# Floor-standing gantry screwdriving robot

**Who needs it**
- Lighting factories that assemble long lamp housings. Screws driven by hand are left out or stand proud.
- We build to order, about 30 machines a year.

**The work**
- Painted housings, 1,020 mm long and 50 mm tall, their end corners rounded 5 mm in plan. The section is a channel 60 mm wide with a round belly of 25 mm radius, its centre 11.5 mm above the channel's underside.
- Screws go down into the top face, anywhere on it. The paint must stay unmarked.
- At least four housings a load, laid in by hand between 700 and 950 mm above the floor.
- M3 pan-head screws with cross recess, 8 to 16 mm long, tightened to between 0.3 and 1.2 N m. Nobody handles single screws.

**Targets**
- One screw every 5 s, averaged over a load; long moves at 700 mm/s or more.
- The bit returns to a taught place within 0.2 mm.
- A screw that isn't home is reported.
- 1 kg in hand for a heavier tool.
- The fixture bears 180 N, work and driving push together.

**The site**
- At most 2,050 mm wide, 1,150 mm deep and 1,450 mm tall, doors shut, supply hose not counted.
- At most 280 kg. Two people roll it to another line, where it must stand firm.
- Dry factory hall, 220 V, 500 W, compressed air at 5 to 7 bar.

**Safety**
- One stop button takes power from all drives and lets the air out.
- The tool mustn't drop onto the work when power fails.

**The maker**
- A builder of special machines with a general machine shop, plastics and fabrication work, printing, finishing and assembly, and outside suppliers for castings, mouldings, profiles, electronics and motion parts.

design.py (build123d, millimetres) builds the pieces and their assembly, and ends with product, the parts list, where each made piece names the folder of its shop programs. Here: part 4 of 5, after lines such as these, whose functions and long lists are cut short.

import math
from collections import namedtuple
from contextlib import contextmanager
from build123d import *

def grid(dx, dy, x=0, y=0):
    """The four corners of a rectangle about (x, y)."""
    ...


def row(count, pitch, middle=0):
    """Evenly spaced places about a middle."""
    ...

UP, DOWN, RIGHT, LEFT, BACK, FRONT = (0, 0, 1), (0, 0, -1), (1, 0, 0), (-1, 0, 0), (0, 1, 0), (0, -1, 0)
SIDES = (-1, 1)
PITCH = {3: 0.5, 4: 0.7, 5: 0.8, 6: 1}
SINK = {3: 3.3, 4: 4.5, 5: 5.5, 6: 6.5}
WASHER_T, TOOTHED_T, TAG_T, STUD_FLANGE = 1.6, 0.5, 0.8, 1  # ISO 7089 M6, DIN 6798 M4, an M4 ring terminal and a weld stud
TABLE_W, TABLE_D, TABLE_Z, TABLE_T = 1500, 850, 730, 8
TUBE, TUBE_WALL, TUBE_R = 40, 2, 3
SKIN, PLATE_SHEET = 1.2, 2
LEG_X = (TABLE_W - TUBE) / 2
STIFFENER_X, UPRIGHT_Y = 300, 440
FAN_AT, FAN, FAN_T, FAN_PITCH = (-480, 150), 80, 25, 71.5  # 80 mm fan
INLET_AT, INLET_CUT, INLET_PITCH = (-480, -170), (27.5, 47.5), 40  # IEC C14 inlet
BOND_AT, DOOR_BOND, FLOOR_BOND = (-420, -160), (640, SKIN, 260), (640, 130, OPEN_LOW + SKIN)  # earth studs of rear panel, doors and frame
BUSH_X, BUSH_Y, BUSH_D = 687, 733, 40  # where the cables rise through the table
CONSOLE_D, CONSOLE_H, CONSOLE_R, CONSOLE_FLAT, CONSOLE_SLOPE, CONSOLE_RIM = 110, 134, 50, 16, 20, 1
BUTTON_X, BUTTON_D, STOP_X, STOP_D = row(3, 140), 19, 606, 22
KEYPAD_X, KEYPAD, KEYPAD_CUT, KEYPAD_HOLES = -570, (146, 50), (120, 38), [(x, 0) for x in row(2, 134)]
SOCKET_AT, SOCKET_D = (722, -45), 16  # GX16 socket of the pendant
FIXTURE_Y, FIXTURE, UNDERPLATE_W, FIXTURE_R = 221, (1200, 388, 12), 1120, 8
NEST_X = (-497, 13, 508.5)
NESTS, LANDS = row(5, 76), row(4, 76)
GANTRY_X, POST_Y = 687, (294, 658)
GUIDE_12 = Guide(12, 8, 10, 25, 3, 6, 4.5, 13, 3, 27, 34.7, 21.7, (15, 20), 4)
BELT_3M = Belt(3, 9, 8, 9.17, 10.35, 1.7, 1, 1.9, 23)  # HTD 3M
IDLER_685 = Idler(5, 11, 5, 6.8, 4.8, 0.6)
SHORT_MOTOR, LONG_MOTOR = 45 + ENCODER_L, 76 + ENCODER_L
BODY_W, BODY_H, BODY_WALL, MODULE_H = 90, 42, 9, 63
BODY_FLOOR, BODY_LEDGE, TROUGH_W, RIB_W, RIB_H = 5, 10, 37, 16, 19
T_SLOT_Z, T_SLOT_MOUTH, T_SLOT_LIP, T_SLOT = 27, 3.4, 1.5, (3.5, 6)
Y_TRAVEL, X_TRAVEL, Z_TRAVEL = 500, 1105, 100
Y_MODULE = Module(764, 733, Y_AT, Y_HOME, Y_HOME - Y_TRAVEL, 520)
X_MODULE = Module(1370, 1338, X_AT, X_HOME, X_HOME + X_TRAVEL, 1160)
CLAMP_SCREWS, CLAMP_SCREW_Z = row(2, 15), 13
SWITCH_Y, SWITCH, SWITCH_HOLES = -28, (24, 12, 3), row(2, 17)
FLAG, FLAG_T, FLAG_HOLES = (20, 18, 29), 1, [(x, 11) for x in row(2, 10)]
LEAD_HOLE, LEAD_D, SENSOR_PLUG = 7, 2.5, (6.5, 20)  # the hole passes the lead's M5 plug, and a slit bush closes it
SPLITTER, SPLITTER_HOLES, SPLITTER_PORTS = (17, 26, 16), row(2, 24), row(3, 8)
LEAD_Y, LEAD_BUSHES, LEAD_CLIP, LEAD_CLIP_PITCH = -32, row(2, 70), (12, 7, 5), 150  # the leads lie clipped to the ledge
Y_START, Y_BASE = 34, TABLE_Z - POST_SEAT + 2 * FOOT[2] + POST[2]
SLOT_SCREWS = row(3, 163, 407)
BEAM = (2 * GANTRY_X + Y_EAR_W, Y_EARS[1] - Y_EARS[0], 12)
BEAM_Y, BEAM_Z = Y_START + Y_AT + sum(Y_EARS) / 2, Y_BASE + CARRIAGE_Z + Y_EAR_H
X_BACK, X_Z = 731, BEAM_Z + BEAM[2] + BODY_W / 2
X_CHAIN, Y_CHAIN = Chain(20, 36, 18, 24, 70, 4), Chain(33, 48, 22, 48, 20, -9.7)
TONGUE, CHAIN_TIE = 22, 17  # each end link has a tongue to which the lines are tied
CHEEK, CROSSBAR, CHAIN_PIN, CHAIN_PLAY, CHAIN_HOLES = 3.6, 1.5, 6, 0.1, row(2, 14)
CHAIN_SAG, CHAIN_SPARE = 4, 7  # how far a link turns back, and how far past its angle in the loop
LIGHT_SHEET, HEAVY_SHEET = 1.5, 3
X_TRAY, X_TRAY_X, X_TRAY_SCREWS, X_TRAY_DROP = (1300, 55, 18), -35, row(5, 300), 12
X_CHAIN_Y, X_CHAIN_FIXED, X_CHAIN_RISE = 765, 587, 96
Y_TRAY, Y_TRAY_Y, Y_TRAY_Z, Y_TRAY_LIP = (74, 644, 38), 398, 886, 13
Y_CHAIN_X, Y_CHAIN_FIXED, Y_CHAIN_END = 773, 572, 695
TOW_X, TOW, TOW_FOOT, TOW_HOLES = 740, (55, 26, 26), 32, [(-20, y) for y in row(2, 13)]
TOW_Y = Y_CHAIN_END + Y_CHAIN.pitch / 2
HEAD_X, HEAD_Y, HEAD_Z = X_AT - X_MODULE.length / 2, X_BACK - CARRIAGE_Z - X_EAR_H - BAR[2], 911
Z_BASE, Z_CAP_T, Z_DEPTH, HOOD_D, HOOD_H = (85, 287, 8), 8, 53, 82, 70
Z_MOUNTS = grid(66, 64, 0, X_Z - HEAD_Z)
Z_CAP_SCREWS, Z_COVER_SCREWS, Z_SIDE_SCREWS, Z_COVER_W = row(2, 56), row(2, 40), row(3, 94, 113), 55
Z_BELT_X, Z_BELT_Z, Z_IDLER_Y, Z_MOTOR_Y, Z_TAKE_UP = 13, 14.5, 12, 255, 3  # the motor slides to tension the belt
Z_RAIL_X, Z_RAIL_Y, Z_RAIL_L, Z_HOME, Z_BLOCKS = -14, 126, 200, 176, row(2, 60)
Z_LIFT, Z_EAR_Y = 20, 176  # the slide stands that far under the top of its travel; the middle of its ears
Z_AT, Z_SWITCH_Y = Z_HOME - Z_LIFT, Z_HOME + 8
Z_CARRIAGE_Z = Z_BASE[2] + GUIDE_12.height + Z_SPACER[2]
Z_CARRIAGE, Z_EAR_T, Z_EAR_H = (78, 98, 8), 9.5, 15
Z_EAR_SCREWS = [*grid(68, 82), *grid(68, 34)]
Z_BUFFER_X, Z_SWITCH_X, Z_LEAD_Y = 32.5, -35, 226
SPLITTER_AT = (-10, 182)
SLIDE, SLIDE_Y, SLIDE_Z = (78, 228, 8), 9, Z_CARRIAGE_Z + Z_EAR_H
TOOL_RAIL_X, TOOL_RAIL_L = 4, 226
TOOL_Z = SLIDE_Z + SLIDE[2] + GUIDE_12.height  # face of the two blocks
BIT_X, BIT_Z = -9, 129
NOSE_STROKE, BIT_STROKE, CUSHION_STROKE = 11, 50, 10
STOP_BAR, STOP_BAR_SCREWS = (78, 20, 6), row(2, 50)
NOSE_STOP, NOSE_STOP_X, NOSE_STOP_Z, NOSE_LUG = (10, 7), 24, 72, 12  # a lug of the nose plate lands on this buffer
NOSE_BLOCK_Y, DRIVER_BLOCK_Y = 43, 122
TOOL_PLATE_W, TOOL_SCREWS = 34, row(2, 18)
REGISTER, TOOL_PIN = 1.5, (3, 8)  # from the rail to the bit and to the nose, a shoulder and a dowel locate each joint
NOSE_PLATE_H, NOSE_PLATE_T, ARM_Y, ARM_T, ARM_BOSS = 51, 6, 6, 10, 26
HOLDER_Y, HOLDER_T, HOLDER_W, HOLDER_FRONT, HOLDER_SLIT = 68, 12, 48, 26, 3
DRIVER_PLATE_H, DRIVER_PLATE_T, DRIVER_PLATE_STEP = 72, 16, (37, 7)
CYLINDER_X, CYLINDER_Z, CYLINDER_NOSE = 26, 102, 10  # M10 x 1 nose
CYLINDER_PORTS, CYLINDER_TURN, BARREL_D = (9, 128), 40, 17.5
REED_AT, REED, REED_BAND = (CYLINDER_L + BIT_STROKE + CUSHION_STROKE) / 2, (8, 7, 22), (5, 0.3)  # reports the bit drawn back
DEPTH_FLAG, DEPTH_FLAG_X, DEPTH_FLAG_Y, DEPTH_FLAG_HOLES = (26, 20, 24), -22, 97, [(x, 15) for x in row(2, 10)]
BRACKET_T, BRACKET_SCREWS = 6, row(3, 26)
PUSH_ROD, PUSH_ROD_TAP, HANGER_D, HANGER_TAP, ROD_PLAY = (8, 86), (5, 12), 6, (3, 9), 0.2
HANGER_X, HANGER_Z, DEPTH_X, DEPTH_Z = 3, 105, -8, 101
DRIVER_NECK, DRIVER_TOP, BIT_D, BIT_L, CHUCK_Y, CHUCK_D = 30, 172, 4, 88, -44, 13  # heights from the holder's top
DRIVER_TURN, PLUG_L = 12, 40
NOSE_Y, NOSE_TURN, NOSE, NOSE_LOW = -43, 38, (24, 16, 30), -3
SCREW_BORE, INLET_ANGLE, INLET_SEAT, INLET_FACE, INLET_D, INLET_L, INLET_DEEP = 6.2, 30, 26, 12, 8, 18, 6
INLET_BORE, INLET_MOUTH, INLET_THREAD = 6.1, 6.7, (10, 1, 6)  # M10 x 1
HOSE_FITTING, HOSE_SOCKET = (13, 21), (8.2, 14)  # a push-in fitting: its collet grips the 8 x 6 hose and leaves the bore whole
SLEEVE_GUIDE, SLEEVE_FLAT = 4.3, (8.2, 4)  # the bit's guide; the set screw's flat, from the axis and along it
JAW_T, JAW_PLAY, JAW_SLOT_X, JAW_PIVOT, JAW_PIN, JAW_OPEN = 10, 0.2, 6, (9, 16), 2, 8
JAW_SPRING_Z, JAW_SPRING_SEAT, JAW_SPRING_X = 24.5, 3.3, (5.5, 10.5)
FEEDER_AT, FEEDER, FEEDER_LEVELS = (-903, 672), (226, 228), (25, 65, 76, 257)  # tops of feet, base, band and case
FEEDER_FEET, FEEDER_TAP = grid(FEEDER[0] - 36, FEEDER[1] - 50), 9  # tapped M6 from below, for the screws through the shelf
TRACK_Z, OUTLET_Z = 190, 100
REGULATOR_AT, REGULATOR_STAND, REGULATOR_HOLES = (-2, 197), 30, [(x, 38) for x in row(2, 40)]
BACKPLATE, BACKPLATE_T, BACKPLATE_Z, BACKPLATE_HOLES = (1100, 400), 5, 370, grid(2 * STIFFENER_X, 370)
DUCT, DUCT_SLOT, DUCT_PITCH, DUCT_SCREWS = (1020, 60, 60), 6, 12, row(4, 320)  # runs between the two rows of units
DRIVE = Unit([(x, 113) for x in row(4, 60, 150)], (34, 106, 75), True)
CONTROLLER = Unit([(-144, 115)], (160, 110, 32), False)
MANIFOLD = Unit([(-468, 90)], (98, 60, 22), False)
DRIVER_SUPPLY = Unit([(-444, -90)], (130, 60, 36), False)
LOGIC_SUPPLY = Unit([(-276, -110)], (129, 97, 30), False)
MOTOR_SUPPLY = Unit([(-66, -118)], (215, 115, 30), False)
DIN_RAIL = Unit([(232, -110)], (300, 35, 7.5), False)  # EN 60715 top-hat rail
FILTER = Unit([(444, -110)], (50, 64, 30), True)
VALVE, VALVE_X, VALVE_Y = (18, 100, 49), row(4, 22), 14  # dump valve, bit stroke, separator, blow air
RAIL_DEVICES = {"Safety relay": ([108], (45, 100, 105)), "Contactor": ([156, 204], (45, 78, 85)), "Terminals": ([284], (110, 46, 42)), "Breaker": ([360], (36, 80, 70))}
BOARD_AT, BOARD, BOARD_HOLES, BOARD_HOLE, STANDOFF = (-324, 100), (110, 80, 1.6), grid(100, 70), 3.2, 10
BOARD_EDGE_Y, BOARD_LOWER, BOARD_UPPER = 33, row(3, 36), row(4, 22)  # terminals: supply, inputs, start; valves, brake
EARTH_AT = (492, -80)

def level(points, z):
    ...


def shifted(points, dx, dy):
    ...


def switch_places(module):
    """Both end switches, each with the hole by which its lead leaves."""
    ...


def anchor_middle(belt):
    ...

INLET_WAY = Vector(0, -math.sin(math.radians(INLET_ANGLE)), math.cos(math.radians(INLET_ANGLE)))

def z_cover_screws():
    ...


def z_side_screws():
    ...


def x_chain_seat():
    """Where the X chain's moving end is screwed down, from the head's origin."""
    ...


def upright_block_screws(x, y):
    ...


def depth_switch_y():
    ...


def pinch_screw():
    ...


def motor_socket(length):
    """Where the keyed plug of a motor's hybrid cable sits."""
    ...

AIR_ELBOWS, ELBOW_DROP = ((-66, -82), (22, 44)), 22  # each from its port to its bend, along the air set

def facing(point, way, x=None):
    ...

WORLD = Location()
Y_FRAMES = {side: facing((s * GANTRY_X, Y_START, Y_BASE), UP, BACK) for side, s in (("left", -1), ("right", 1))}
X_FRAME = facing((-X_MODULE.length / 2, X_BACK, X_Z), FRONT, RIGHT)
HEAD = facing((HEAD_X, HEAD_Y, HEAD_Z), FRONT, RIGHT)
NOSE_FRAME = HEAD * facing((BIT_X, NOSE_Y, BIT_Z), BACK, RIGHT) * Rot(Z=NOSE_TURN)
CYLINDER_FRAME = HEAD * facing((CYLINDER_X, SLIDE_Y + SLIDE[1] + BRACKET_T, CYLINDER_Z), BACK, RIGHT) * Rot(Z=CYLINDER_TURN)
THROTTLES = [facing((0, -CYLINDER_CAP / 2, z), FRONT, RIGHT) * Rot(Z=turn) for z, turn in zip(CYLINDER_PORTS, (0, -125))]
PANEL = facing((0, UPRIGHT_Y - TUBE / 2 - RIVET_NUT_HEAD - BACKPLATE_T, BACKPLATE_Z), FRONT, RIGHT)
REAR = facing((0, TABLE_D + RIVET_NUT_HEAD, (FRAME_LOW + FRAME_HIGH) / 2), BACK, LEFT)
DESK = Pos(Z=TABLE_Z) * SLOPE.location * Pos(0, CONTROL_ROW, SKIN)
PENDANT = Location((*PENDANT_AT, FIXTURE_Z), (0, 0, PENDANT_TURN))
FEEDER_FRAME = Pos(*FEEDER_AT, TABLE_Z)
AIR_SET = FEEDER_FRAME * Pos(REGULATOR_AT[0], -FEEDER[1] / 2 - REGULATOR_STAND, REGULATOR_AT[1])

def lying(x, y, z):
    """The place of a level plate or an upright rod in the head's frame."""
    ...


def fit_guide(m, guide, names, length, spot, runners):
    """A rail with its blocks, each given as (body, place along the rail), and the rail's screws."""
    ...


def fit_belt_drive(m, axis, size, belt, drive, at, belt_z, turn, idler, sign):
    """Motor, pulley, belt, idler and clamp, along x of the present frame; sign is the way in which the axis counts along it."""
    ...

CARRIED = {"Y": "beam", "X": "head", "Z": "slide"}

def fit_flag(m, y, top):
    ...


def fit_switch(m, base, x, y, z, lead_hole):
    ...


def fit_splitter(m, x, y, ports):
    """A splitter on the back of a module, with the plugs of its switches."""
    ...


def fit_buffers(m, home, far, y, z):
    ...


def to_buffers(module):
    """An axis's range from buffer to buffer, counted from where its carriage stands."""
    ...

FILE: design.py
def fit_z_module(m):
    along = HEAD * Location((Z_BELT_X, 0, 0), (0, 0, 90))  # x up the belt, as in the long modules
    wide, high, thick = Z_BASE
    m.on("head", HEAD)
    with m.bench("Z drive"):
        m.one("Z base")
        fit_guide(m, GUIDE_12, ("Z rail", "Guide block 12"), Z_RAIL_L, Location((Z_RAIL_X, Z_RAIL_Y, thick), (0, 0, 90)),
                  [("slide", Z_AT + y - Z_RAIL_Y) for y in Z_BLOCKS])
        fit_splitter(m, *SPLITTER_AT, SPLITTER_PORTS)
        m.on("head", along)
        stud = m.one("Z idler stud", (Z_IDLER_Y, 0, thick))
        m.join("press", stud, "Z base-1")
        idler = stud, IDLER_685, ("Z idler", "Bearing 685 inner", "Bearing 685 outer", "Shaft circlip 5"), (Z_IDLER_Y, 0, Z_BELT_Z)
        presser = fit_belt_drive(m, "Z", "Z", BELT_3M, Z_MOTOR_Y, Z_AT, Z_BELT_Z, 180, idler, -1)
        buffers = fit_buffers(m, Z_HOME, Z_HOME - Z_TRAVEL, Z_BELT_X - Z_BUFFER_X, thick)
        fit_switch(m, "Z base-1", Z_SWITCH_Y, Z_BELT_X - Z_SWITCH_X, thick, (Z_LEAD_Y, Z_BELT_X - Z_SWITCH_X))
    m.screw("Cap screw M5x10", level(Z_MOUNTS, thick - SINK[5]))
    m.on("slide")
    m.put("Z spacer", [Location((Z_RAIL_X, Z_AT + y, thick + GUIDE_12.height), (0, 0, 90)) for y in Z_BLOCKS])
    with m.bench("Z carriage", UP, 100):
        m.one("Z carriage", (0, Z_AT, Z_CARRIAGE_Z))
        m.on("slide", along * Location((Z_AT, 0, 0), (0, 0, 180)))
        fit_flag(m, Z_SWITCH_X - Z_BELT_X, Z_CARRIAGE_Z)
    holes = [hole for y in Z_BLOCKS for hole in upright_block_screws(Z_RAIL_X, Z_AT + y)]
    m.screw("Cap screw M3x30", level(holes, Z_CARRIAGE_Z + Z_CARRIAGE[2] - SINK[3]))
    m.screw("Cap screw M4x12", [(Z_BELT_X + anchor_middle(BELT_3M), Z_AT + y, Z_CARRIAGE_Z + Z_CARRIAGE[2] - SINK[4]) for y in CLAMP_SCREWS])
    ends = -Z_LIFT, Z_TRAVEL - Z_LIFT
    m.joint("Z", "slide", "head", (Z_RAIL_X, Z_AT, thick + GUIDE_12.height), FRONT, ends)
    m.stops += [{"joint": "Z", "at": at, "between": [presser, buffer]} for at, buffer in zip(ends[::-1], buffers)]
    m.on("head")
    for name, spot, y, way in (("Z top cap", lying(0, high, 0), high, BACK), ("Z bottom cap", facing((0, 0, 0), FRONT, LEFT), 0, FRONT)):
        m.one(name, spot, UP)
        m.screw("Cap screw M3x10", [(x, y + way[1] * (Z_CAP_T - SINK[3]), thick / 2) for x in Z_CAP_SCREWS], way)
    m.one("Z front cover", (0, 0, Z_DEPTH))
    m.screw("Pan screw M3x6", level(z_cover_screws(), Z_DEPTH + LIGHT_SHEET))
    for s in SIDES:
        m.one("Z side cover", facing((s * (wide + LIGHT_SHEET) / 2 - LIGHT_SHEET / 2, 0, 0), RIGHT, DOWN), UP)
        m.screw("Pan screw M3x6", [(s * (wide / 2 + LIGHT_SHEET), y, -z) for z, y in z_side_screws()], (s, 0, 0), 15)
    m.one("Z rear cover", lying(0, 0, 0), DOWN)
    m.screw("Pan screw M3x8", [(x, high + Z_CAP_T / 2, -HOOD_D - HEAVY_SHEET) for x in Z_COVER_SCREWS], DOWN)


def fit_nose(m):
    with m.bench("nose", FRONT, 80):
        m.on("nose", NOSE_FRAME)
        nose = m.one("Nose block")
        m.join("solder", m.one("Inlet tube", facing(INLET_WAY * (INLET_SEAT - INLET_DEEP), INLET_WAY), tuple(INLET_WAY)), nose)  # silver brazed with a torch
        m.join("press", m.one("Nose sleeve", Location((0, 0, NOSE[2]), (0, 0, -NOSE_TURN))), nose)
        m.one("Hose fitting", facing(INLET_WAY * (INLET_SEAT - INLET_DEEP + INLET_L), INLET_WAY, RIGHT), tuple(INLET_WAY))
        for side, turn, behind in (("right", 0, BACK), ("left", 180, FRONT)):
            m.on("nose", NOSE_FRAME * Rot(Z=turn))
            m.one("Jaw spring", facing((JAW_SPRING_X[0], 0, JAW_SPRING_Z), RIGHT), RIGHT)
            m.on(f"{side} jaw")
            m.one("Jaw", way=RIGHT)
            m.joint(f"{side} jaw", "hinge", "nose", (JAW_PIVOT[0], 0, JAW_PIVOT[1]), FRONT, (0, JAW_OPEN))
            m.on("nose")
            m.join("press", m.one("Dowel 2x16", facing((JAW_PIVOT[0], -NOSE[1] / 2, JAW_PIVOT[1]), BACK), behind), nose)


def fit_driver_slide(m):
    top, rod_top = SLIDE_Y + SLIDE[1], HOLDER_Y + PUSH_ROD[1]
    m.on("slide", HEAD)
    m.one("Slide plate", (0, SLIDE_Y, SLIDE_Z))
    m.screw("Cap screw M4x12", level(shifted(Z_EAR_SCREWS, 0, Z_EAR_Y), SLIDE_Z + SLIDE[2] - SINK[4]))
    m.one("Stop bar", lying(0, SLIDE_Y - STOP_BAR[2], SLIDE_Z))
    m.screw("Cap screw M4x12", [(x, SLIDE_Y - STOP_BAR[2], SLIDE_Z + SLIDE[2] / 2) for x in STOP_BAR_SCREWS], FRONT)
    buffer, = m.screw("Nose buffer", [(NOSE_STOP_X, SLIDE_Y, NOSE_STOP_Z)], BACK, 300)
    m.one("Depth switch", Location((DEPTH_FLAG_X, depth_switch_y(), SLIDE_Z + SLIDE[2]), (0, 0, 90)))
    m.screw("Pan screw M3x8", [(DEPTH_FLAG_X, depth_switch_y() + y, SLIDE_Z + SLIDE[2] + SWITCH[2]) for y in SWITCH_HOLES])
    middle = SLIDE_Y + SLIDE[1] / 2
    fit_guide(m, GUIDE_12, ("Driver rail", "Guide block 12"), TOOL_RAIL_L, Location((TOOL_RAIL_X, middle, SLIDE_Z + SLIDE[2]), (0, 0, 90)),
              [("nose", NOSE_BLOCK_Y - middle), ("driver", DRIVER_BLOCK_Y - middle)])
    with m.bench("nose slide"):
        m.on("nose")
        arm = m.one("Nose arm", lying(BIT_X, ARM_Y - ARM_T, BIT_Z))
        m.join("press", arm, *m.screw("Dowel 3x8", [(TOOL_RAIL_X, ARM_Y - REGISTER - TOOL_PIN[1] / 2, TOOL_Z + NOSE_PLATE_T / 2)], BACK))
        lug = m.one("Nose plate", (TOOL_RAIL_X, ARM_Y, TOOL_Z), BACK)
        m.one("Hanger rod", lying(HANGER_X, ARM_Y, HANGER_Z), BACK)
        feet = [(TOOL_RAIL_X + x, TOOL_Z + NOSE_PLATE_T / 2) for x in TOOL_SCREWS] + [(HANGER_X, HANGER_Z)]
        m.screw("Cap screw M3x16", [(x, ARM_Y - ARM_T, z) for x, z in feet], FRONT)
        m.screw("Nut M4", [(DEPTH_X, ARM_Y, DEPTH_Z)], BACK)
        # As set, the bit runs 12 mm out of the jaws; there is room to set it 3 mm deeper
        depth, = m.screw("Cap screw M4x30", [(DEPTH_X, HOLDER_Y - BIT_STROKE + NOSE_STROKE - 4, DEPTH_Z)], BACK)
        fit_nose(m)
        m.screw("Set screw M4x5", [(BIT_X - SLEEVE_FLAT[0] - 5, ARM_Y - ARM_T / 2, BIT_Z)], LEFT)
    m.screw("Cap screw M3x6", level(upright_block_screws(TOOL_RAIL_X, NOSE_BLOCK_Y), TOOL_Z + NOSE_PLATE_T - SINK[3]), UP, 12)
    m.one("Nose spring", lying(HANGER_X, ARM_Y, HANGER_Z), BACK, 350)
    m.joint("nose", "slide", "slide", (TOOL_RAIL_X, NOSE_BLOCK_Y, TOOL_Z), FRONT, (0, NOSE_STROKE))
    m.stops.append({"joint": "nose", "at": NOSE_STROKE, "between": [lug, buffer]})
    with m.bench("driver carriage", BACK):
        m.on("driver")
        carrier = m.one("Driver plate", (TOOL_RAIL_X, HOLDER_Y, TOOL_Z))
        m.join("press", carrier, *m.screw("Dowel 3x8", [(TOOL_RAIL_X, HOLDER_Y + HOLDER_T / 2, TOOL_Z + DRIVER_PLATE_T - REGISTER - TOOL_PIN[1] / 2)]))
        holder = m.one("Driver holder", lying(BIT_X, HOLDER_Y, BIT_Z))
        m.screw("Cap screw M4x12", [(TOOL_RAIL_X + x, HOLDER_Y + HOLDER_T / 2, TOOL_Z + DRIVER_PLATE_STEP[1] + SINK[4]) for x in TOOL_SCREWS], DOWN)
    m.screw("Cap screw M3x16", level(upright_block_screws(TOOL_RAIL_X, DRIVER_BLOCK_Y), TOOL_Z + DRIVER_PLATE_T - SINK[3]))
    m.one("Depth flag", Location((DEPTH_FLAG_X, DEPTH_FLAG_Y, TOOL_Z + DRIVER_PLATE_T + FLAG_T), (0, 0, -90)))
    m.screw("Pan screw M3x6", [(DEPTH_FLAG_X + x, DEPTH_FLAG_Y + y, TOOL_Z + DRIVER_PLATE_T + FLAG_T) for y, x in DEPTH_FLAG_HOLES])
    m.joint("driver", "slide", "slide", (TOOL_RAIL_X, DRIVER_BLOCK_Y, TOOL_Z), FRONT, (0, BIT_STROKE))
    m.stops.append({"joint": "driver", "at": BIT_STROKE, "between": [holder, depth]})
    m.on("nose")
    m.screw("Large washer M3", [(HANGER_X, HOLDER_Y + HOLDER_T, HANGER_Z)], BACK)
    m.screw("Cap screw M3x8", [(HANGER_X, HOLDER_Y + HOLDER_T + 0.8, HANGER_Z)], BACK)
    with m.bench("cylinder", BACK):
        m.on("slide")
        m.one("Cylinder bracket", lying(0, top, SLIDE_Z))
        m.on("slide", CYLINDER_FRAME)
        barrel = m.copy("Cylinder", (0, 0, 0))
        m.on("piston")
        m.step(barrel + m.copy("Piston", (0, 0, 0)), UP, 150)
        m.joint("bit stroke", "slide", "slide", (0, 0, 0), DOWN, (0, BIT_STROKE + CUSHION_STROKE))  # it runs on into the cushion when the driver stops
        m.on("slide")
        reed, band = m.one("Reed switch", (0, 0, REED_AT), BACK), m.copy("Switch band", (0, 0, REED_AT))
        m.steps.append({"put": band, "in_place": "wound"})
        m.join("clamp", *band, *barrel, reed)
        m.screw("Cylinder nut", [(0, 0, -BRACKET_T)], DOWN, 120)
        for spot in THROTTLES:
            m.join("press", *m.unit(["Throttle", "Throttle needle"], spot, FRONT))  # the banjo swivels on O-rings
        m.on("piston", HEAD)
        for name, y in (("Thin nut M5", rod_top + 1.2), ("Large washer M5", rod_top), ("Push rod", HOLDER_Y), ("Cushion spring", HOLDER_Y + HOLDER_T)):
            m.one(name, lying(CYLINDER_X, y, CYLINDER_Z), FRONT)
    m.screw("Large washer M5", [(CYLINDER_X, HOLDER_Y, CYLINDER_Z)], FRONT)
    m.screw("Cap screw M5x12", [(CYLINDER_X, HOLDER_Y - 1.2, CYLINDER_Z)], FRONT)
    m.on("slide")
    m.screw("Cap screw M4x16", [(x, top + BRACKET_T, SLIDE_Z + SLIDE[2] / 2) for x in BRACKET_SCREWS], BACK, 80)
    m.on("driver", HEAD * lying(BIT_X, HOLDER_Y + HOLDER_T, BIT_Z))
    case = [m.copy(name, Rot(Z=DRIVER_TURN))[0] for name in ("Driver housing", "Driver nose", "Driver trigger")]
    m.on("spindle")
    m.step(case + m.copy("Driver spindle", (0, 0, 0)) + m.copy("Bit", (0, 0, CHUCK_Y + 20 - BIT_L)), UP, 300)
    m.joint("spindle", "hinge", "driver", (0, 0, CHUCK_Y), DOWN)
    m.on("driver")
    m.join("clamp", holder, "Driver nose-1")
    x, y, _ = pinch_screw()
    m.screw("Cap screw M4x25", [(x / 2, y, -HOLDER_T / 2)], RIGHT)
    m.join("press", m.one("Round plug", (0, 0, DRIVER_TOP)), "Driver housing-1")  # plugged in and held by its ring nut


class DragChain:
    """A chain that rolls in the xz plane of its frame: it leaves the fixed pin along +x and comes back above."""

    def __init__(self, axis, chain, frame, end, sign, module):
        self.axis, self.chain, self.frame, self.end, self.sign = axis, chain, frame, end, sign
        self.rest = self.headings(0)
        self.still = min(sum(h == 0 for h in self.headings(t)) for t in to_buffers(module))  # links that never leave the tray

    def pins(self, headings):
        pins = [0j]
        for heading in map(math.radians, headings):
            pins.append(pins[-1] + self.chain.pitch * complex(math.cos(heading), math.sin(heading)))
        return pins

    def headings(self, travel):
        """Each link's heading: flat on the tray, evenly bent in the loop, then straight to the moving end."""
        pitch, _, _, bend, links, _ = self.chain
        goal = complex(self.end[0] + self.sign * travel, self.end[1])

        def shape(flat, top):
            return [min(max((k + 1 - flat) * bend, 0), top) for k in range(links)]

        flat, top = (links + 1 - 180 / bend + goal.real / pitch) / 2, 180
        for _ in range(12):
            here = self.pins(shape(flat, top))[-1]
            a, b = ((self.pins(shape(*near))[-1] - here) * 1000 for near in ((flat + 0.001, top), (flat, top + 0.001)))
            miss, area = goal - here, (a.conjugate() * b).imag
            flat, top = flat + (miss.conjugate() * b).imag / area, top + (a.conjugate() * miss).imag / area
        return shape(flat, top)

    def bends(self, headings):
        return [b - a for a, b in zip([0, *headings], headings)]

    def name(self, k):
        return f"{self.axis} link {k + 1}"

    def pose(self, travel):
        """The hinges' angles at that travel; the last one closes the loop by itself."""
        now, rest = self.bends(self.headings(travel)), self.bends(self.rest)
        return {self.name(k): round(now[k] - rest[k], 3) for k in range(self.still, self.chain.links - 1)}

    def spots(self):
        return [Location((pin.real, 0, pin.imag), (0, -heading, 0)) for pin, heading in zip(self.pins(self.rest), [*self.rest, 180])]

    def fit(self, m, fixed):
        pitch, _, height, bend, links, _ = self.chain
        spots, moving = self.spots(), CARRIED[self.axis]
        self.bodies = [fixed if k < self.still else self.name(k) for k in range(links)] + [moving]
        m.on(fixed, self.frame)
        parts = m.copy(f"{self.axis} chain fixed end", (-pitch, 0, 0))
        for k, rest in enumerate(self.bends(self.rest)):
            m.on(self.bodies[k])
            parts += m.copy(f"{self.axis} chain {'divided link' if k % 2 else 'link'}", spots[k])
            if k >= self.still:
                swing = (-CHAIN_SAG if k > self.still else 0, bend + CHAIN_SPARE)
                m.joint(self.name(k), "hinge", self.bodies[k - 1], tuple(spots[k].position), FRONT, rounded(a - rest for a in swing), limp=True)
        m.on(moving)
        m.step(parts + m.copy(f"{self.axis} chain moving end", spots[-1]), UP if self.axis == "Y" else FRONT, 200)
        m.loops.append({"between": [moving, self.bodies[-2]], "at": m.point(*spots[-1].position), "axis": m.way(FRONT)})
        for body, x, z, sheet in ((moving, *self.end, HEAVY_SHEET), (fixed, 0, 0, PLATE_SHEET)):
            m.on(body)
            holes = [(x - pitch / 2, y) for y in CHAIN_HOLES]
            m.screw("Cap screw M3x10", level(holes, z + CROSSBAR - height / 2))
            m.screw("Lock nut M3", level(holes, z - sheet - height / 2), DOWN, 15)
            tie = m.copy(f"{self.axis} chain tie", (x - pitch - CHAIN_TIE, 0, z))
            m.steps.append({"put": tie, "in_place": "tied"})
            m.join("tie", *tie, f"{self.axis} chain {'moving' if body == moving else 'fixed'} end-1")

    def lane(self, y):
        """A cable's points through the middle of each link that moves."""
        points = []
        for k, (body, spot) in enumerate(zip(self.bodies[:-1], self.spots())):
            if k == 0 or k >= self.still - 1:
                plane = Plane(self.frame * spot * Pos(self.chain.pitch / 2, y, 0))
                points.append([body, rounded(plane.origin), rounded(plane.x_dir)])
        return points


def rounded(vector):
    return [round(v, 3) for v in vector]


def spot(frame, *local):
    return rounded((frame * Pos(*local)).position)


def fit_chains(m):
    m.on("frame", WORLD)
    wall, floor = GANTRY_X + BODY_W / 2, Y_TRAY_Z + PLATE_SHEET
    m.one("Y chain tray", (wall, Y_TRAY_Y, Y_TRAY_Z), RIGHT)
    m.screw("Pan screw M3x6", [(wall + PLATE_SHEET, Y_START + s, Y_BASE + T_SLOT_Z) for s in SLOT_SCREWS], RIGHT)
    m.on("beam")
    deck, top = BEAM_Z + BEAM[2], X_Z + BODY_W / 2
    m.one("Tow bracket", (TOW_X, TOW_Y, deck))
    m.screw("Pan screw M4x10", level(shifted(TOW_HOLES, TOW_X, TOW_Y), deck + HEAVY_SHEET))
    m.one("X chain tray", (X_TRAY_X, X_BACK, top), BACK)
    m.screw("Pan screw M4x10", [(X_TRAY_X + x, X_BACK + PLATE_SHEET, top - X_TRAY_DROP) for x in X_TRAY_SCREWS], BACK)
    y_chain = DragChain("Y", Y_CHAIN, facing((Y_CHAIN_X, Y_CHAIN_FIXED, floor + Y_CHAIN.height / 2), UP, FRONT),
                        (Y_CHAIN_FIXED - Y_CHAIN_END, deck + TOW[2] - floor), 1, Y_MODULE)
    x_chain = DragChain("X", X_CHAIN, facing((X_CHAIN_FIXED, X_CHAIN_Y, top + X_CHAIN.height / 2), UP, LEFT),
                        (X_CHAIN_FIXED - HEAD_X + Z_BASE[0] / 2, X_CHAIN_RISE), -1, X_MODULE)
    y_chain.fit(m, "frame")
    x_chain.fit(m, "beam")
    return x_chain, y_chain


def fit_feeder_and_pendant(m):
    m.on("frame", FEEDER_FRAME)
    with m.bench("feeder", LEFT, 400):
        m.unit([f"Feeder {part}" for part in ("feet", "base", "band", "case", "works", "window", "handle")], (0, 0, 0))
        m.on("frame", AIR_SET)
        m.unit(["Regulator", "Regulator knob", "Regulator bowl", "Regulator dial", "Regulator bracket", "Slide valve", "Air elbows"], (0, 0, 0), FRONT)
        m.screw("Pan screw M4x6", [(x, REGULATOR_STAND - 2, z) for x, z in REGULATOR_HOLES], FRONT, 80)
    m.screw("Cap screw M6x10", level(FEEDER_FEET, -PLATE_SHEET), DOWN)
    m.on("frame", PENDANT)
    m.unit(["Pendant", "Pendant screen", "Pendant keys", "Pendant stop key"], (0, 0, 0))
    m.join("rests", "Pendant-1", "Fixture plate-1")
    m.on("frame", WORLD)
    plug = m.one("Round plug", facing((*SOCKET_AT, TABLE_Z - CONSOLE_H - 11.5), DOWN), DOWN)
    m.join("press", plug, "Pendant socket-1")  # plugged in and held by its ring nut


def work_cycle(x_chain, y_chain):
    """The head runs Z down and up to its switch, drives a screw in each of the three nest rails, and goes back."""
    lifted = Z_AT + FLAG[0] / 2 - Z_SWITCH_Y
    show, here, turned_to = [{"move": {"Z": 60}, "seconds": 0.3}, {"move": {"Z": lifted}, "seconds": 0.3}], (0, 0), 0
    holes = [(x - HEAD_X - BIT_X, HEAD_Y - BIT_Z - FIXTURE_Y - y) for x, y in zip((NEST_X[0] + 10, NEST_X[1], NEST_X[2] - 20), NESTS[::2])]
    for goal in [*holes, (0, 0)]:
        count = math.ceil(max(abs(b - a) for a, b in zip(here, goal)) / 16)
        for k in range(1, count + 1):
            x, y = (round(a + (b - a) * k / count, 2) for a, b in zip(here, goal))
            show.append({"move": {"X": x, "Y": y, **x_chain.pose(x), **y_chain.pose(y)}, "seconds": 0.027, "steady": True})
        here = goal
        if goal in holes:
            turned_to += 1440
            show += [{"move": {"Z": 16}, "seconds": 0.15}, {"move": {"bit stroke": BIT_STROKE + CUSHION_STROKE, "spindle": turned_to}, "seconds": 0.5},
                     {"move": {"bit stroke": 0, "Z": lifted}, "seconds": 0.25}]
    return [*show, {"move": {"Z": 0}, "seconds": 0.15}]


# ---------------------------------------------------------------- cables and air lines

WIRE_D, SIGNAL_D, CORD_D, MOTOR_CABLE_D, AIR_D, HOSE_D = 2.4, 4, 5, 5.5, 4, 8
BLACK, CLEAR_TUBE, EARTH = "black rubber", "#cfd2cc plastic", "#7fb02c plastic"

MAINS, DC = ("#7a4a26 plastic", "#2c5fc0 plastic"), ("#c82828 plastic", "#1c2c6c plastic")
BEND_RADII = 4  # a laid cable's bends, in diameters
TRUNK_Z, CONSOLE_RUN_Z, DUCT_END, BUNDLE_X, BUNDLE_BACK, TIE_X = 590, 648, 590, 685, 14, 640
# Places across the chains: each cable has 1 mm of room, each tube a fifth of its size
LANES = {"air up": -11.9, "air down": -7, "driver": -0.4, "head switches": 5.2, "Z motor": 11, "X motor": 17.6, "X switches": 23.4}
TIE, TIE_WAY = Vector(-428, 630, 1246), (0, -1, -0.2)  # the tool's lines are tied together here, and the tie rides with the Z slide
DRIVER_FERRITE, PENDANT_FERRITE = ((-511, 528, 1241), (-1, -0.05, -0.1)), ((378, -112, 712), (0.25, -1, -0.55))


def laid(body, d, *corners):
    """A cable's points along straight runs with round bends."""
    corners = [Vector(*corner) for corner in corners]
    ways = [(b - a).normalized() for a, b in zip(corners, corners[1:])]
    points = [(corners[0], ways[0])]
    for corner, before, after in zip(corners[1:], ways, ways[1:]):
        radius, half = BEND_RADII * d, math.radians(before.get_angle(after)) / 2
        reach = max(radius * math.tan(half), 1)
        crown = [(corner + (after - before).normalized() * (radius / math.cos(half) - radius), (before + after).normalized())] if half > 0.4 else []
        points += [(corner - before * reach, before), *crown, (corner + after * reach, after)]
    return [[body, rounded(point), rounded(way)] for point, way in [*points, (corners[-1], ways[-1])]]


def hung(body, *points):
    """A free loop's points, each a place and the way in which the cable runs there."""
    return [[body, rounded(place), rounded(Vector(*way).normalized())] for place, way in points]


def through_ferrite(middle, way):
    return [(Vector(middle) + Vector(way).normalized() * end, way) for end in row(2, 26)]


class Panel:
    """Hands out terminals on the backplate's units, and lanes in the duct between them."""

    def __init__(self, m):
        self.m, self.lanes = m, [(y, z) for z in row(12, 4, 31) for y in row(6, 4.2)]
        units = {"controller": CONTROLLER, "48 V": MOTOR_SUPPLY, "24 V": LOGIC_SUPPLY, "30 V": DRIVER_SUPPLY, "filter": FILTER}
        self.units = {name: (*unit.places[0], *unit.size) for name, unit in units.items()}
        self.units.update({axis: (*place, *DRIVE.size) for axis, place in zip(("left Y", "right Y", "X", "Z"), DRIVE.places)})
        self.units.update({f"{name} {k}" if places[1:] else name: (x, DIN_RAIL.places[0][1], wide, high, deep - 18)
                           for name, (places, (wide, high, deep)) in RAIL_DEVICES.items() for k, x in enumerate(places, 1)})
        self.free = {}

    def terminal(self, name, outer=False):
        """The next free terminal on the edge that faces the duct, or on the other one."""
        x, y, wide, high, deep = self.units[name]
        edge = y + math.copysign(high / 2, y if outer else -y)
        places = [s for s in row(DUCT[0] // DUCT_PITCH, DUCT_PITCH) if abs(s - x) < wide / 2 - 3]
        return self.free.setdefault((name, outer), [(s, edge, deep - 3 - 6 * k) for k in range(4) for s in places]).pop(0)

    def way(self, start, end):
        """The corners from one terminal through the duct to another, or to the duct's left (-1) or right (1) end."""
        y, z = self.lanes.pop(0)
        a, b = (self.terminal(t) if isinstance(t, str) else t for t in (start, end))
        rest = [(b * DUCT_END, y, z)] if b in SIDES else [(b[0], y, z), b]
        return [spot(PANEL, *corner) for corner in dict.fromkeys((a, (a[0], y, z), *rest))]

    def wire(self, start, end, colours, d=WIRE_D):
        for colour in colours:
            self.m.cable(d, colour, laid("frame", d, *self.way(start, end)))

    def top(self, name):
        return [spot(PANEL, *self.terminal(name, outer=True))]


def board_terminal(x, side):
    return BOARD_AT[0] + x, BOARD_AT[1] + side * BOARD_EDGE_Y, STANDOFF + BOARD[2] + 2.5


def valve_port(valve, x, z):
    (left, low), = MANIFOLD.places
    return left + VALVE_X[valve + 1] + x, low + VALVE_Y + VALVE[1] / 2, z


def risen(corners, z):
    return [*corners, (*corners[-1][:2], z)]


def wire_cabinet(m, panel):
    supply, inputs, start = (board_terminal(x, -1) for x in BOARD_LOWER)
    stud = (EARTH_AT[0], EARTH_AT[1] + 4.5, 1.5)
    for k, (end, colour) in enumerate(zip(("Breaker", "Breaker", stud), (*MAINS, EARTH))):
        corners, (x, y, z) = panel.way(end, 1), spot(REAR, INLET_AT[0] + 7 * (k - 1), INLET_AT[1] + 5 * k, SKIN - 24)
        m.cable(WIRE_D, colour, laid("frame", WIRE_D, *risen(corners, z), (DUCT_END, UPRIGHT_Y + 100, z), (x, y - 80, z), (x, y, z)))
    pin, tag = (INLET_AT[0] + 10, BOND_AT[1]), (BOND_AT[0] + 5, BOND_AT[1])
    m.cable(WIRE_D, EARTH, laid("frame", WIRE_D, *[spot(REAR, *corner) for corner in ((*pin, SKIN - 24), (*pin, -50), (*tag, -50), (*tag, -STUD_FLANGE - TAG_T))]))
    (x, door, high), (_, y, low) = DOOR_BOND, FLOOR_BOND
    for s in SIDES:
        m.cable(WIRE_D, EARTH, hung("frame", ((s * x, y - 5, low + 2), UP), ((s * (x - 60), y + 20, high - 20), (0, 0.1, 1)), ((s * (x - 40), y - 30, high + 50), FRONT)),
                hung("right door" if s > 0 else "left door", ((s * x, door + 2, high + 5), FRONT)))
    over = low + 60
    m.cable(WIRE_D, EARTH, laid("frame", WIRE_D, *risen(panel.top("Terminals"), over), (x, y + 5, over), (x, y + 5, low + 2)))
    panel.wire("Breaker", "filter", MAINS)
    panel.wire(stud, "Terminals", [EARTH])
    for unit in ("filter", "24 V"):
        panel.wire("Terminals", unit, (*MAINS, EARTH))
    for ends in (("Terminals", "Contactor 1"), ("Contactor 1", "Contactor 2")):
        panel.wire(*ends, MAINS)
    for unit in ("48 V", "30 V"):  # the motors' and the screwdriver's supply take their mains through both contactors
        panel.wire("Contactor 2", unit, MAINS)
        panel.wire("Terminals", unit, [EARTH])
    for ends in (("24 V", "Contactor 1"), ("Contactor 1", "Contactor 2"), ("Contactor 2", "Terminals"),  # switched 24 V
                 ("Safety relay", "Contactor 1"), ("Contactor 1", "Contactor 2"), ("Contactor 2", "Safety relay")):  # mirror contacts
        panel.wire(*ends, DC[:1])
    panel.wire("24 V", "Terminals", DC[1:])
    for ends in (("48 V", "Terminals"), ("24 V", "controller"), ("24 V", "Safety relay")):
        panel.wire(*ends, DC)
    for axis in ("Z", "X", "right Y", "left Y"):
        panel.wire("Terminals", axis, DC)
        panel.wire("controller", axis, ["grey plastic"], SIGNAL_D)
        panel.wire("Terminals", axis, ["grey plastic"], SIGNAL_D)  # enable
    for ends in (("Safety relay", "Contactor 1"), ("Safety relay", "Contactor 2"), ("Safety relay", "Terminals"),  # coils and enable
                 ("Terminals", supply), ("controller", inputs), (start, "30 V"), ("30 V", "controller"), ("Safety relay", "controller")):
        panel.wire(*ends, ["grey plastic"], SIGNAL_D)
    (x, y), = MANIFOLD.places
    panel.wire("controller", (x, y - MANIFOLD.size[1] / 2, MANIFOLD.size[2] / 2), [BLACK], LEAD_D)  # the pressure switch
    panel.wire("Terminals", (x - 3 * DUCT_PITCH, y + VALVE_Y - VALVE[1] / 2, VALVE[2] - 10), [BLACK], LEAD_D)  # the dump valve
    for valve, x in enumerate(BOARD_UPPER[:3]):
        a, b = board_terminal(x, 1), valve_port(valve, 0, VALVE[2] - 5)
        over = b[1] + 14 + 4 * valve
        m.cable(LEAD_D, BLACK, laid("frame", LEAD_D, *[spot(PANEL, *corner) for corner in (a, (a[0], over, a[2]), (b[0], over, b[2]), b)]))
    x, y, z = spot(REAR, FAN_AT[0] - FAN / 2, FAN_AT[1] - 20, -FAN_T / 2)
    for k, colour in enumerate(DC):
        m.cable(1.6, colour, laid("frame", 1.6, *risen(panel.way("24 V", 1), z + 2 * k), (DUCT_END, y, z + 2 * k), (x, y, z + 2 * k)))


def wire_console(m, panel):
    start, reset, repeat = BUTTON_X
    controls = [(panel.top("controller"), x, deep) for x, deep in ((KEYPAD_X, 24), (start, 30), (repeat, 30))]
    controls += [(panel.way("Safety relay", 1), x, deep) for x, deep in ((reset, 30), *[(x, 47) for x in row(2, 10, STOP_X)])]
    for corners, x, deep in controls:
        end = spot(DESK, x, 0, -deep)
        under = end[1] + (end[2] - CONSOLE_RUN_Z) * math.tan(math.radians(CONSOLE_SLOPE))
        m.cable(SIGNAL_D, "grey plastic", laid("frame", SIGNAL_D, *risen(corners, CONSOLE_RUN_Z), (x, 2 * TUBE, CONSOLE_RUN_Z), (x, under, CONSOLE_RUN_Z), end))
    (x, y), floor, beside_leg = SOCKET_AT, TABLE_Z - CONSOLE_H, LEG_X - 50
    level_run = level([(beside_leg, 2 * TUBE), (beside_leg, y), (x, y)], CONSOLE_RUN_Z + 10)
    m.cable(SIGNAL_D, "grey plastic", laid("frame", SIGNAL_D, *risen(panel.top("controller"), CONSOLE_RUN_Z + 10), *level_run, (x, y, floor + 7.5)))
    m.cable(CORD_D, BLACK, hung("frame", (spot(PENDANT, -13, -26, 14), FRONT), ((374, -50, 752), (0.03, -1, -0.6)), *through_ferrite(*PENDANT_FERRITE),
                                ((434, -135, 622), (0.75, 0, -1)), ((515, -125, 565), (1, 0.1, -0.8)), ((600, -115, 514), (1, 0.2, -0.2)),
                                ((680, -80, 508), (1, 0.8, 0)), ((x, y, floor - 11.5 - PLUG_L), UP)))
    m.on("frame", WORLD)
    m.one("Ferrite", facing(*PENDANT_FERRITE))


def through_table(corners, side, k):
    """On from the backplate, under the table and up through the k-th place in its left or right grommet."""
    angle, z = math.radians(36 * k), TRUNK_Z + 5.5 * k
    x, y = side * (BUSH_X + 12 * math.cos(angle)), BUSH_Y + 12 * math.sin(angle)
    return [*risen(corners, z), (x, corners[-1][1], z), (x, y, z), (x, y, TABLE_Z + 30)]


def switch_lead(frame, plug, hole, floor, switch):
    """A switch's lead, from its plug in the splitter through its hole and along the floor."""
    out, way = SPLITTER[2] + SENSOR_PLUG[1], math.copysign(1, switch[0] - hole[0])
    end, low = switch[0] - way * SWITCH[0] / 2, floor + 1 + LEAD_D / 2
    run = [(hole[0] + 26 * way, hole[1], low), (end - 20 * way, hole[1], low)] if abs(end - hole[0]) > 50 else []
    corners = [(*plug, -out), (*plug, -out - 11), (*hole, -out - 11), (*hole, floor + 8), (hole[0] + 14 * way, hole[1], floor + 8), *run, (end, switch[1], low)]
    return [spot(frame, *corner) for corner in corners]


def wire_switches(m, body, frame, module):
    """Plugs a module's two switches into its splitter; gives the place where the splitter's cable leaves."""
    for (x, hole), port in zip(switch_places(module), SPLITTER_PORTS):
        m.cable(LEAD_D, BLACK, laid(body, LEAD_D, *switch_lead(frame, (module.splitter, port), (hole, LEAD_Y), BODY_LEDGE, (x, SWITCH_Y))))
    return spot(frame, module.splitter + SPLITTER[0] / 2, 0, 5 - SPLITTER[2])


def wire_y_modules(m, panel):
    for (name, frame), side, motor in zip(Y_FRAMES.items(), SIDES, m.places["Y motor"]):
        x, y, z = spot(motor, *motor_socket(SHORT_MOTOR))
        m.cable(MOTOR_CABLE_D, BLACK, laid("frame", MOTOR_CABLE_D, *through_table(panel.top(f"{name} Y"), side, 0), (x, y, z - 35), (x, y, z)))
        x, y, z = wire_switches(m, "frame", frame, Y_MODULE)
        past_post = [(x + side * 22, BUSH_Y - 16, TABLE_Z + 80), (x + side * 22, BUSH_Y - 16, z - 4), (x + side * 22, y + 36, z - 4), (x, y + 14, z), (x, y, z)]
        m.cable(SIGNAL_D, BLACK, laid("frame", SIGNAL_D, *through_table(panel.top("controller"), side, 9), *past_post))


def wire_beam_and_head(m, panel, x_chain, y_chain):
    tray_z, tow_z = Y_TRAY_Z + PLATE_SHEET + Y_CHAIN.height / 2, BEAM_Z + BEAM[2] + TOW[2] + Y_CHAIN.height / 2
    lower = X_Z + BODY_W / 2 + X_CHAIN.height / 2
    upper, head_end = lower + X_CHAIN_RISE, HEAD_X + x_chain_seat()[0]
    tongue_end, shift = head_end + X_CHAIN.pitch / 2 + TONGUE, Y_CHAIN.divider + X_CHAIN.divider
    places = iter(range(1, 9))

    def to_beam(d, start, lane, turn_y, *beyond):
        x, rear = Y_CHAIN_X + lane + shift, 805
        fixed = laid("frame", d, *through_table(start, 1, next(places)), (x, rear, 810), (x, rear, tray_z), (x, Y_CHAIN_FIXED + Y_CHAIN.pitch, tray_z))
        return fixed + y_chain.lane(lane + shift) + laid("beam", d, (x, TOW_Y, tow_z), (x, turn_y, tow_z), *beyond)

    def to_head(d, start, lane):
        y = X_CHAIN_Y + lane
        return to_beam(d, start, lane, y + BUNDLE_BACK, *[(x, y, lower) for x in (BUNDLE_X, TIE_X, X_CHAIN_FIXED + X_CHAIN.pitch)]) + x_chain.lane(-lane)

    def down_the_head(d, start, lane, z, *ends):
        x, y = tongue_end + 24, X_CHAIN_Y + lane
        m.cable(d, BLACK, to_head(d, start, lane), laid("head", d, (head_end, y, upper), (x, y, upper), (x, y, z), *ends))

    def to_tie(d, start, lane, offset):
        """The bow from the chain's end to the tie swings with Z."""
        y = X_CHAIN_Y + lane
        bow = hung("head", ((head_end, y, upper), RIGHT), ((tongue_end, y, upper), RIGHT), ((-468 + lane, y - 12, 1200), (0.7, -0.7, 0.6)))
        return to_head(d, start, lane) + bow + hung("slide", (TIE + offset, TIE_WAY))

    socket = spot(m.places["X motor"][0], *motor_socket(LONG_MOTOR))
    m.cable(MOTOR_CABLE_D, BLACK, to_beam(MOTOR_CABLE_D, panel.top("X"), LANES["X motor"], socket[1], socket))
    (x, y, z), deck = wire_switches(m, "beam", X_FRAME, X_MODULE), BEAM_Z + BEAM[2] + SIGNAL_D / 2
    m.cable(SIGNAL_D, BLACK, to_beam(SIGNAL_D, panel.top("controller"), LANES["X switches"], 790, (770, 790, deck), (700, y, deck),
                                     (x + 110, y, deck), (x + 50, y, z), (x, y, z)))
    m.on("beam", WORLD)
    foot, crest = Vector(Y_CHAIN_X + shift, X_CHAIN_Y + BUNDLE_BACK, tow_z), Vector(BUNDLE_X, X_CHAIN_Y, lower)
    slope, across = (crest - foot).normalized(), Vector(0.5, 1, 0)
    ties = m.copy("Cable tie", facing((TIE_X, X_CHAIN_Y, lower), RIGHT, BACK), facing((foot + crest) / 2, -slope, across - slope * across.dot(slope)))
    m.on("slide")
    m.steps.append({"put": ties + m.copy("Hose tie", facing(TIE + (3, 0, -2), TIE_WAY, RIGHT)), "in_place": "tied"})
    x, y, z = spot(m.places["Z motor"][0], *motor_socket(SHORT_MOTOR))
    down_the_head(MOTOR_CABLE_D, panel.top("Z"), LANES["Z motor"], z - 26, (x, y, z - 26), (x, y, z))
    a, b, over = board_terminal(BOARD_UPPER[3], 1), panel.terminal("Z", outer=True), BACKPLATE[1] / 2
    brake = [a, (a[0], over, a[2]), (a[0], over, b[2] + 24), (b[0], over, b[2] + 24), (b[0], over, b[2]), b]  # its pair goes on in the Z motor's cable
    m.cable(LEAD_D, BLACK, laid("frame", LEAD_D, *[spot(PANEL, *corner) for corner in brake]))
    x, y, z = spot(HEAD, SPLITTER_AT[0] + SPLITTER[0] / 2, SPLITTER_AT[1], 5 - SPLITTER[2])
    down_the_head(SIGNAL_D, panel.top("controller"), LANES["head switches"], z + 20, (x + 26, y + 32, z + 20), (x + 26, y, z), (x, y, z))
    across, up = SPLITTER_AT
    m.cable(LEAD_D, BLACK, laid("head", LEAD_D, *switch_lead(HEAD * Rot(Z=90), (up + SPLITTER_PORTS[2], -across), (Z_LEAD_Y, -Z_SWITCH_X), Z_BASE[2],
                                                            (Z_SWITCH_Y, -Z_SWITCH_X))))
    face, top, end = SLIDE_Z + SLIDE[2] + 2, SLIDE_Y + SLIDE[1], depth_switch_y() + SWITCH[0] / 2
    reed = hung("slide", (spot(CYLINDER_FRAME, REED[0] / 2, (BARREL_D + REED[1]) / 2, REED_AT + 7), (-1, -0.5, 0)))
    down_the_slide = [(DEPTH_FLAG_X - 4, y, z) for y, z in ((top + 30, face + 14), (top - 10, face + 14), (top - 40, face), (end, face))]
    depth = hung("slide", ((-500, 580, 1232), (-1, -0.2, -0.2))) + laid("slide", LEAD_D, *[spot(HEAD, *corner) for corner in down_the_slide])
    for k, last in enumerate((reed, depth)):
        x, y, z = spot(HEAD, across, up + SPLITTER_PORTS[k], -SPLITTER[2] - SENSOR_PLUG[1])
        m.cable(LEAD_D, BLACK, laid("head", LEAD_D, (x, y, z), (x, y + 14, z), (x + 45, y + 14, z)),
                hung("head", ((-488, 722 - 6 * k, 1150), (0.2, 0.2, 1)), ((-462 - 4 * k, 705, 1215), (0.5, -0.8, 0.6))),
                hung("slide", (TIE + (-4, 0, 3 * k - 4), TIE_WAY)), last)
    plug = spot(HEAD, BIT_X, HOLDER_Y + HOLDER_T + DRIVER_TOP + PLUG_L, BIT_Z)
    m.cable(CORD_D, BLACK, to_tie(CORD_D, panel.way("30 V", 1), LANES["driver"], (0, 0, -3)),
            hung("driver", ((-455, 538, 1243), (-1, -0.5, 0)), *through_ferrite(*DRIVER_FERRITE), (plug, DOWN)))
    m.on("driver", WORLD)
    m.one("Ferrite", facing(*DRIVER_FERRITE), FRONT)
    loops = ((((-418, 580, 1210), (0, -0.6, -1)), ((-468, 590, 1166), (-1, 0, -0.1))),
             (((-431, 560, 1205), (-0.3, -1, -0.7)), ((-485, 512, 1190), (-1, -0.2, 0)), ((-542, 508, 1228), (-0.15, 0.1, 1))))
    for k, (throttle, loop, lane) in enumerate(zip(m.places["Throttle"], loops, ("air up", "air down"))):
        port = [spot(PANEL, *valve_port(0, 8 * k - 4, 30))]
        m.cable(AIR_D, CLEAR_TUBE, to_tie(AIR_D, port, LANES[lane], (5 - 5 * k, 0, 2)), hung("slide", *loop, (spot(throttle, 19, 0, 8), -Plane(throttle).x_dir)))


def pipe_feeder(m, panel):
    x, y, z = rounded(m.places["Grommet"][0].position)
    (supply, outlet), rear = (spot(AIR_SET, bend, 0, -ELBOW_DROP) for _, bend in AIR_ELBOWS), FEEDER[1] / 2

    def out_of_cabinet(d, corners, dy, dz):
        return laid("frame", d, *risen(corners, z + dz), (x + 115, corners[-1][1], z + dz), (x + 50, y + dy, z + dz), (x - 15, y + dy, z + dz))

    m.cable(HOSE_D, CLEAR_TUBE, hung("frame", (supply, DOWN), ((-986, 512, 740), DOWN), ((-1000, 515, 510), (-0.1, 0, -1)), ((-1090, 520, 120), (-0.15, -0.1, -1)),
                                     ((-1060, 420, 5), (1, -0.7, 0)), ((-951, 290, 5), (0.1, -1, 0)), ((-995, 190, 5), (-1, -0.6, 0)), ((-1100, 171, 5), LEFT)))
    (middle, high), (wide, _, deep) = *MANIFOLD.places, MANIFOLD.size
    m.cable(HOSE_D, BLACK, out_of_cabinet(HOSE_D, [spot(PANEL, middle - wide / 2 - out, high + 15, deep / 2) for out in (0, 50)], -7, 0),
            hung("frame", ((-850, 505, 645), (-0.2, 0.15, 1)), ((-860, 512, 740), UP), (outlet, UP)))
    m.cable(CORD_D, BLACK, out_of_cabinet(CORD_D, panel.way("controller", -1), 0, -7),
            hung("frame", ((-873, 505, 631), (-0.6, 0.1, 1)), ((-912, 510, 730), UP), (spot(FEEDER_FRAME, -10, -rear, 45), BACK)))
    panel.wire("Terminals", "controller", ["grey plastic"], SIGNAL_D)  # the feeder's switched 24 V; its pair goes on in the feeder's cable
    for k, (valve, port, *place) in enumerate(((1, -4, 0, 8), (1, 4, 6, 3), (2, 0, 8, -3))):  # the separator's cylinder, both ways, and the blow air
        m.cable(AIR_D, CLEAR_TUBE, out_of_cabinet(AIR_D, [spot(PANEL, *valve_port(valve, port, 30))], *place),
                hung("frame", ((-785 - 5 * k, 520, z), BACK), ((-790 - 5 * k, 780, z + 15), (0, 1, 0.4)), ((-815 - 10 * k, 835, 730), UP),
                     (spot(FEEDER_FRAME, 80 - 12 * k, rear, 45), FRONT)))
    inlet, = m.places["Hose fitting"]
    mouth = HOSE_FITTING[1] - INLET_THREAD[2]
    # The screw hose hangs free from the feeder to its tie; its slack is carried on beam and head
    m.cable(HOSE_D, CLEAR_TUBE,
            hung("frame", (spot(FEEDER_FRAME, 0, rear - 12, OUTLET_Z), BACK), (spot(FEEDER_FRAME, 0, rear + 5, OUTLET_Z), BACK),
                 ((-840, 885, 795), (1, 0.25, -0.5)), ((-660, 825, 738), (1, -0.1, 0)), ((-357, 790, 800), (1, -0.05, 0.25))),
            hung("beam", ((-26, 790, 930), (1, 0.1, 0.8)), ((5, 802, 1028), (-0.3, 0, 1)), ((-85, 805, 1096), LEFT)),
            hung("head", ((-400, 820, 1045), LEFT), ((-520, 815, 1105), (-0.5, 0, 1)), ((-480, 780, 1220), (1, -0.7, 0.4))),
            hung("slide", (TIE + (7, 0, -4), TIE_WAY)),
            hung("nose", ((-450, 485, 1150), (-0.65, -0.7, -1)), ((-524, 480, 975), (-0.25, 0.45, -1)),  # it bows forward, clear of the holder's stroke
                 *[(spot(inlet, 0, 0, mouth - deep), -Plane(inlet).z_dir) for deep in (0, HOSE_SOCKET[1])]))


def lay_cables(m, x_chain, y_chain):
    panel = Panel(m)
    wire_cabinet(m, panel)
    wire_console(m, panel)
    wire_y_modules(m, panel)
    wire_beam_and_head(m, panel, x_chain, y_chain)
    pipe_feeder(m, panel)


# ---------------------------------------------------------------- the list of pieces

PAINT, ALUMINIUM, CREAM = "#dfe0db paint", "aluminium", "#e9e0b6 plastic"
MADE = [
    ("mild steel S235", PAINT, ["Leg", "Front rail", "Door rail", "Rear rail", "Cross rail", "Upright", "Caster pad", "Table top", "Console ledge", "Bolt pad"]),
    ("steel DC01", PAINT, ["Floor panel", "Side panel", "Rear panel", "Left door", "Right door", "Feeder shelf", "Console top", "Console skirt",
                           "Console bottom", "Y chain tray"]),
    ("FR4", "green plastic", ["Output board"]),
    ("phenolic laminate", "#a85a1e plastic", ["Fixture plate"]),
    ("phenolic laminate", "#8a2f1c plastic", ["Underplate"]),
    ("ABS", CREAM, ["Riser", "Wide riser", "Left nest", "Middle nest", "Right nest"]),
    ("acetal (POM)", "#86ad8c plastic", ["Nest tab"]),
    ("acetal (POM)", "white plastic", ["Cover glide"]),
    ("aluminium 6063-T6", ALUMINIUM, ["Post", "Y body", "X body", "Y cover", "X cover"]),
    ("aluminium 6061-T6", ALUMINIUM, ["Post plate", "Y end cap", "X end cap", "Y carriage", "X carriage", "Carriage bar", "Beam plate", "Belt anchor",
                                     "Z belt anchor", "Pressure plate", "Idler plate", "Jack lug", "Striker", "Buffer block", "Z base", "Z bottom cap", "Z top cap",
                                     "Z spacer", "Z carriage", "Slide plate", "Stop bar", "Cylinder bracket", "Driver plate", "Nose plate", "Nose arm"]),
    ("aluminium 6061-T6", "black paint", ["Driver holder"]),
    ("aluminium 5052-H32", ALUMINIUM, ["Z front cover", "Z side cover", "Backplate"]),
    ("stainless steel 304", "stainless steel", ["Home flag", "Depth flag", "X chain tray", "Tow bracket", "Z rear cover", "Inlet tube", "Door stay"]),
    ("stainless steel 303", "stainless steel", ["Idler stud", "Z idler stud", "Push rod", "Hanger rod"]),
    ("phosphor bronze", "bronze", ["Nose sleeve"]),
    ("steel C45", "nickel", ["Nose block"]),
    ("tool steel O1", "steel", ["Jaw"]),
    ("spring steel", "steel", ["Cushion spring", "Nose spring", "Jaw spring"]),
]
SCREW_STANDARDS = {"Cap screw": "ISO4762", "Pan screw": "ISO7045", "Set screw": "ISO4026", "Hex bolt": "ISO4017"}


def thread(d, pitch, start, way, length, male=False):
    return {"male": male, "d": d, "pitch": pitch, "from": list(start), "to": rounded(Vector(start) + Vector(way) * length)}


def sold_as(name, *parts):
    """The parts of one bought unit, each (piece, material, finish, grams, its threads ...)."""
    return {piece: {"bought": name, "material": material, "finish": finish, "grams": grams, **({"threads": threads} if threads else {})}
            for piece, material, finish, grams, *threads in parts}


def block_threads(guide):
    return [thread(guide.screw, PITCH[guide.screw], mouth, DOWN, guide.deep) for mouth in level(grid(*guide.holes), guide.height)]
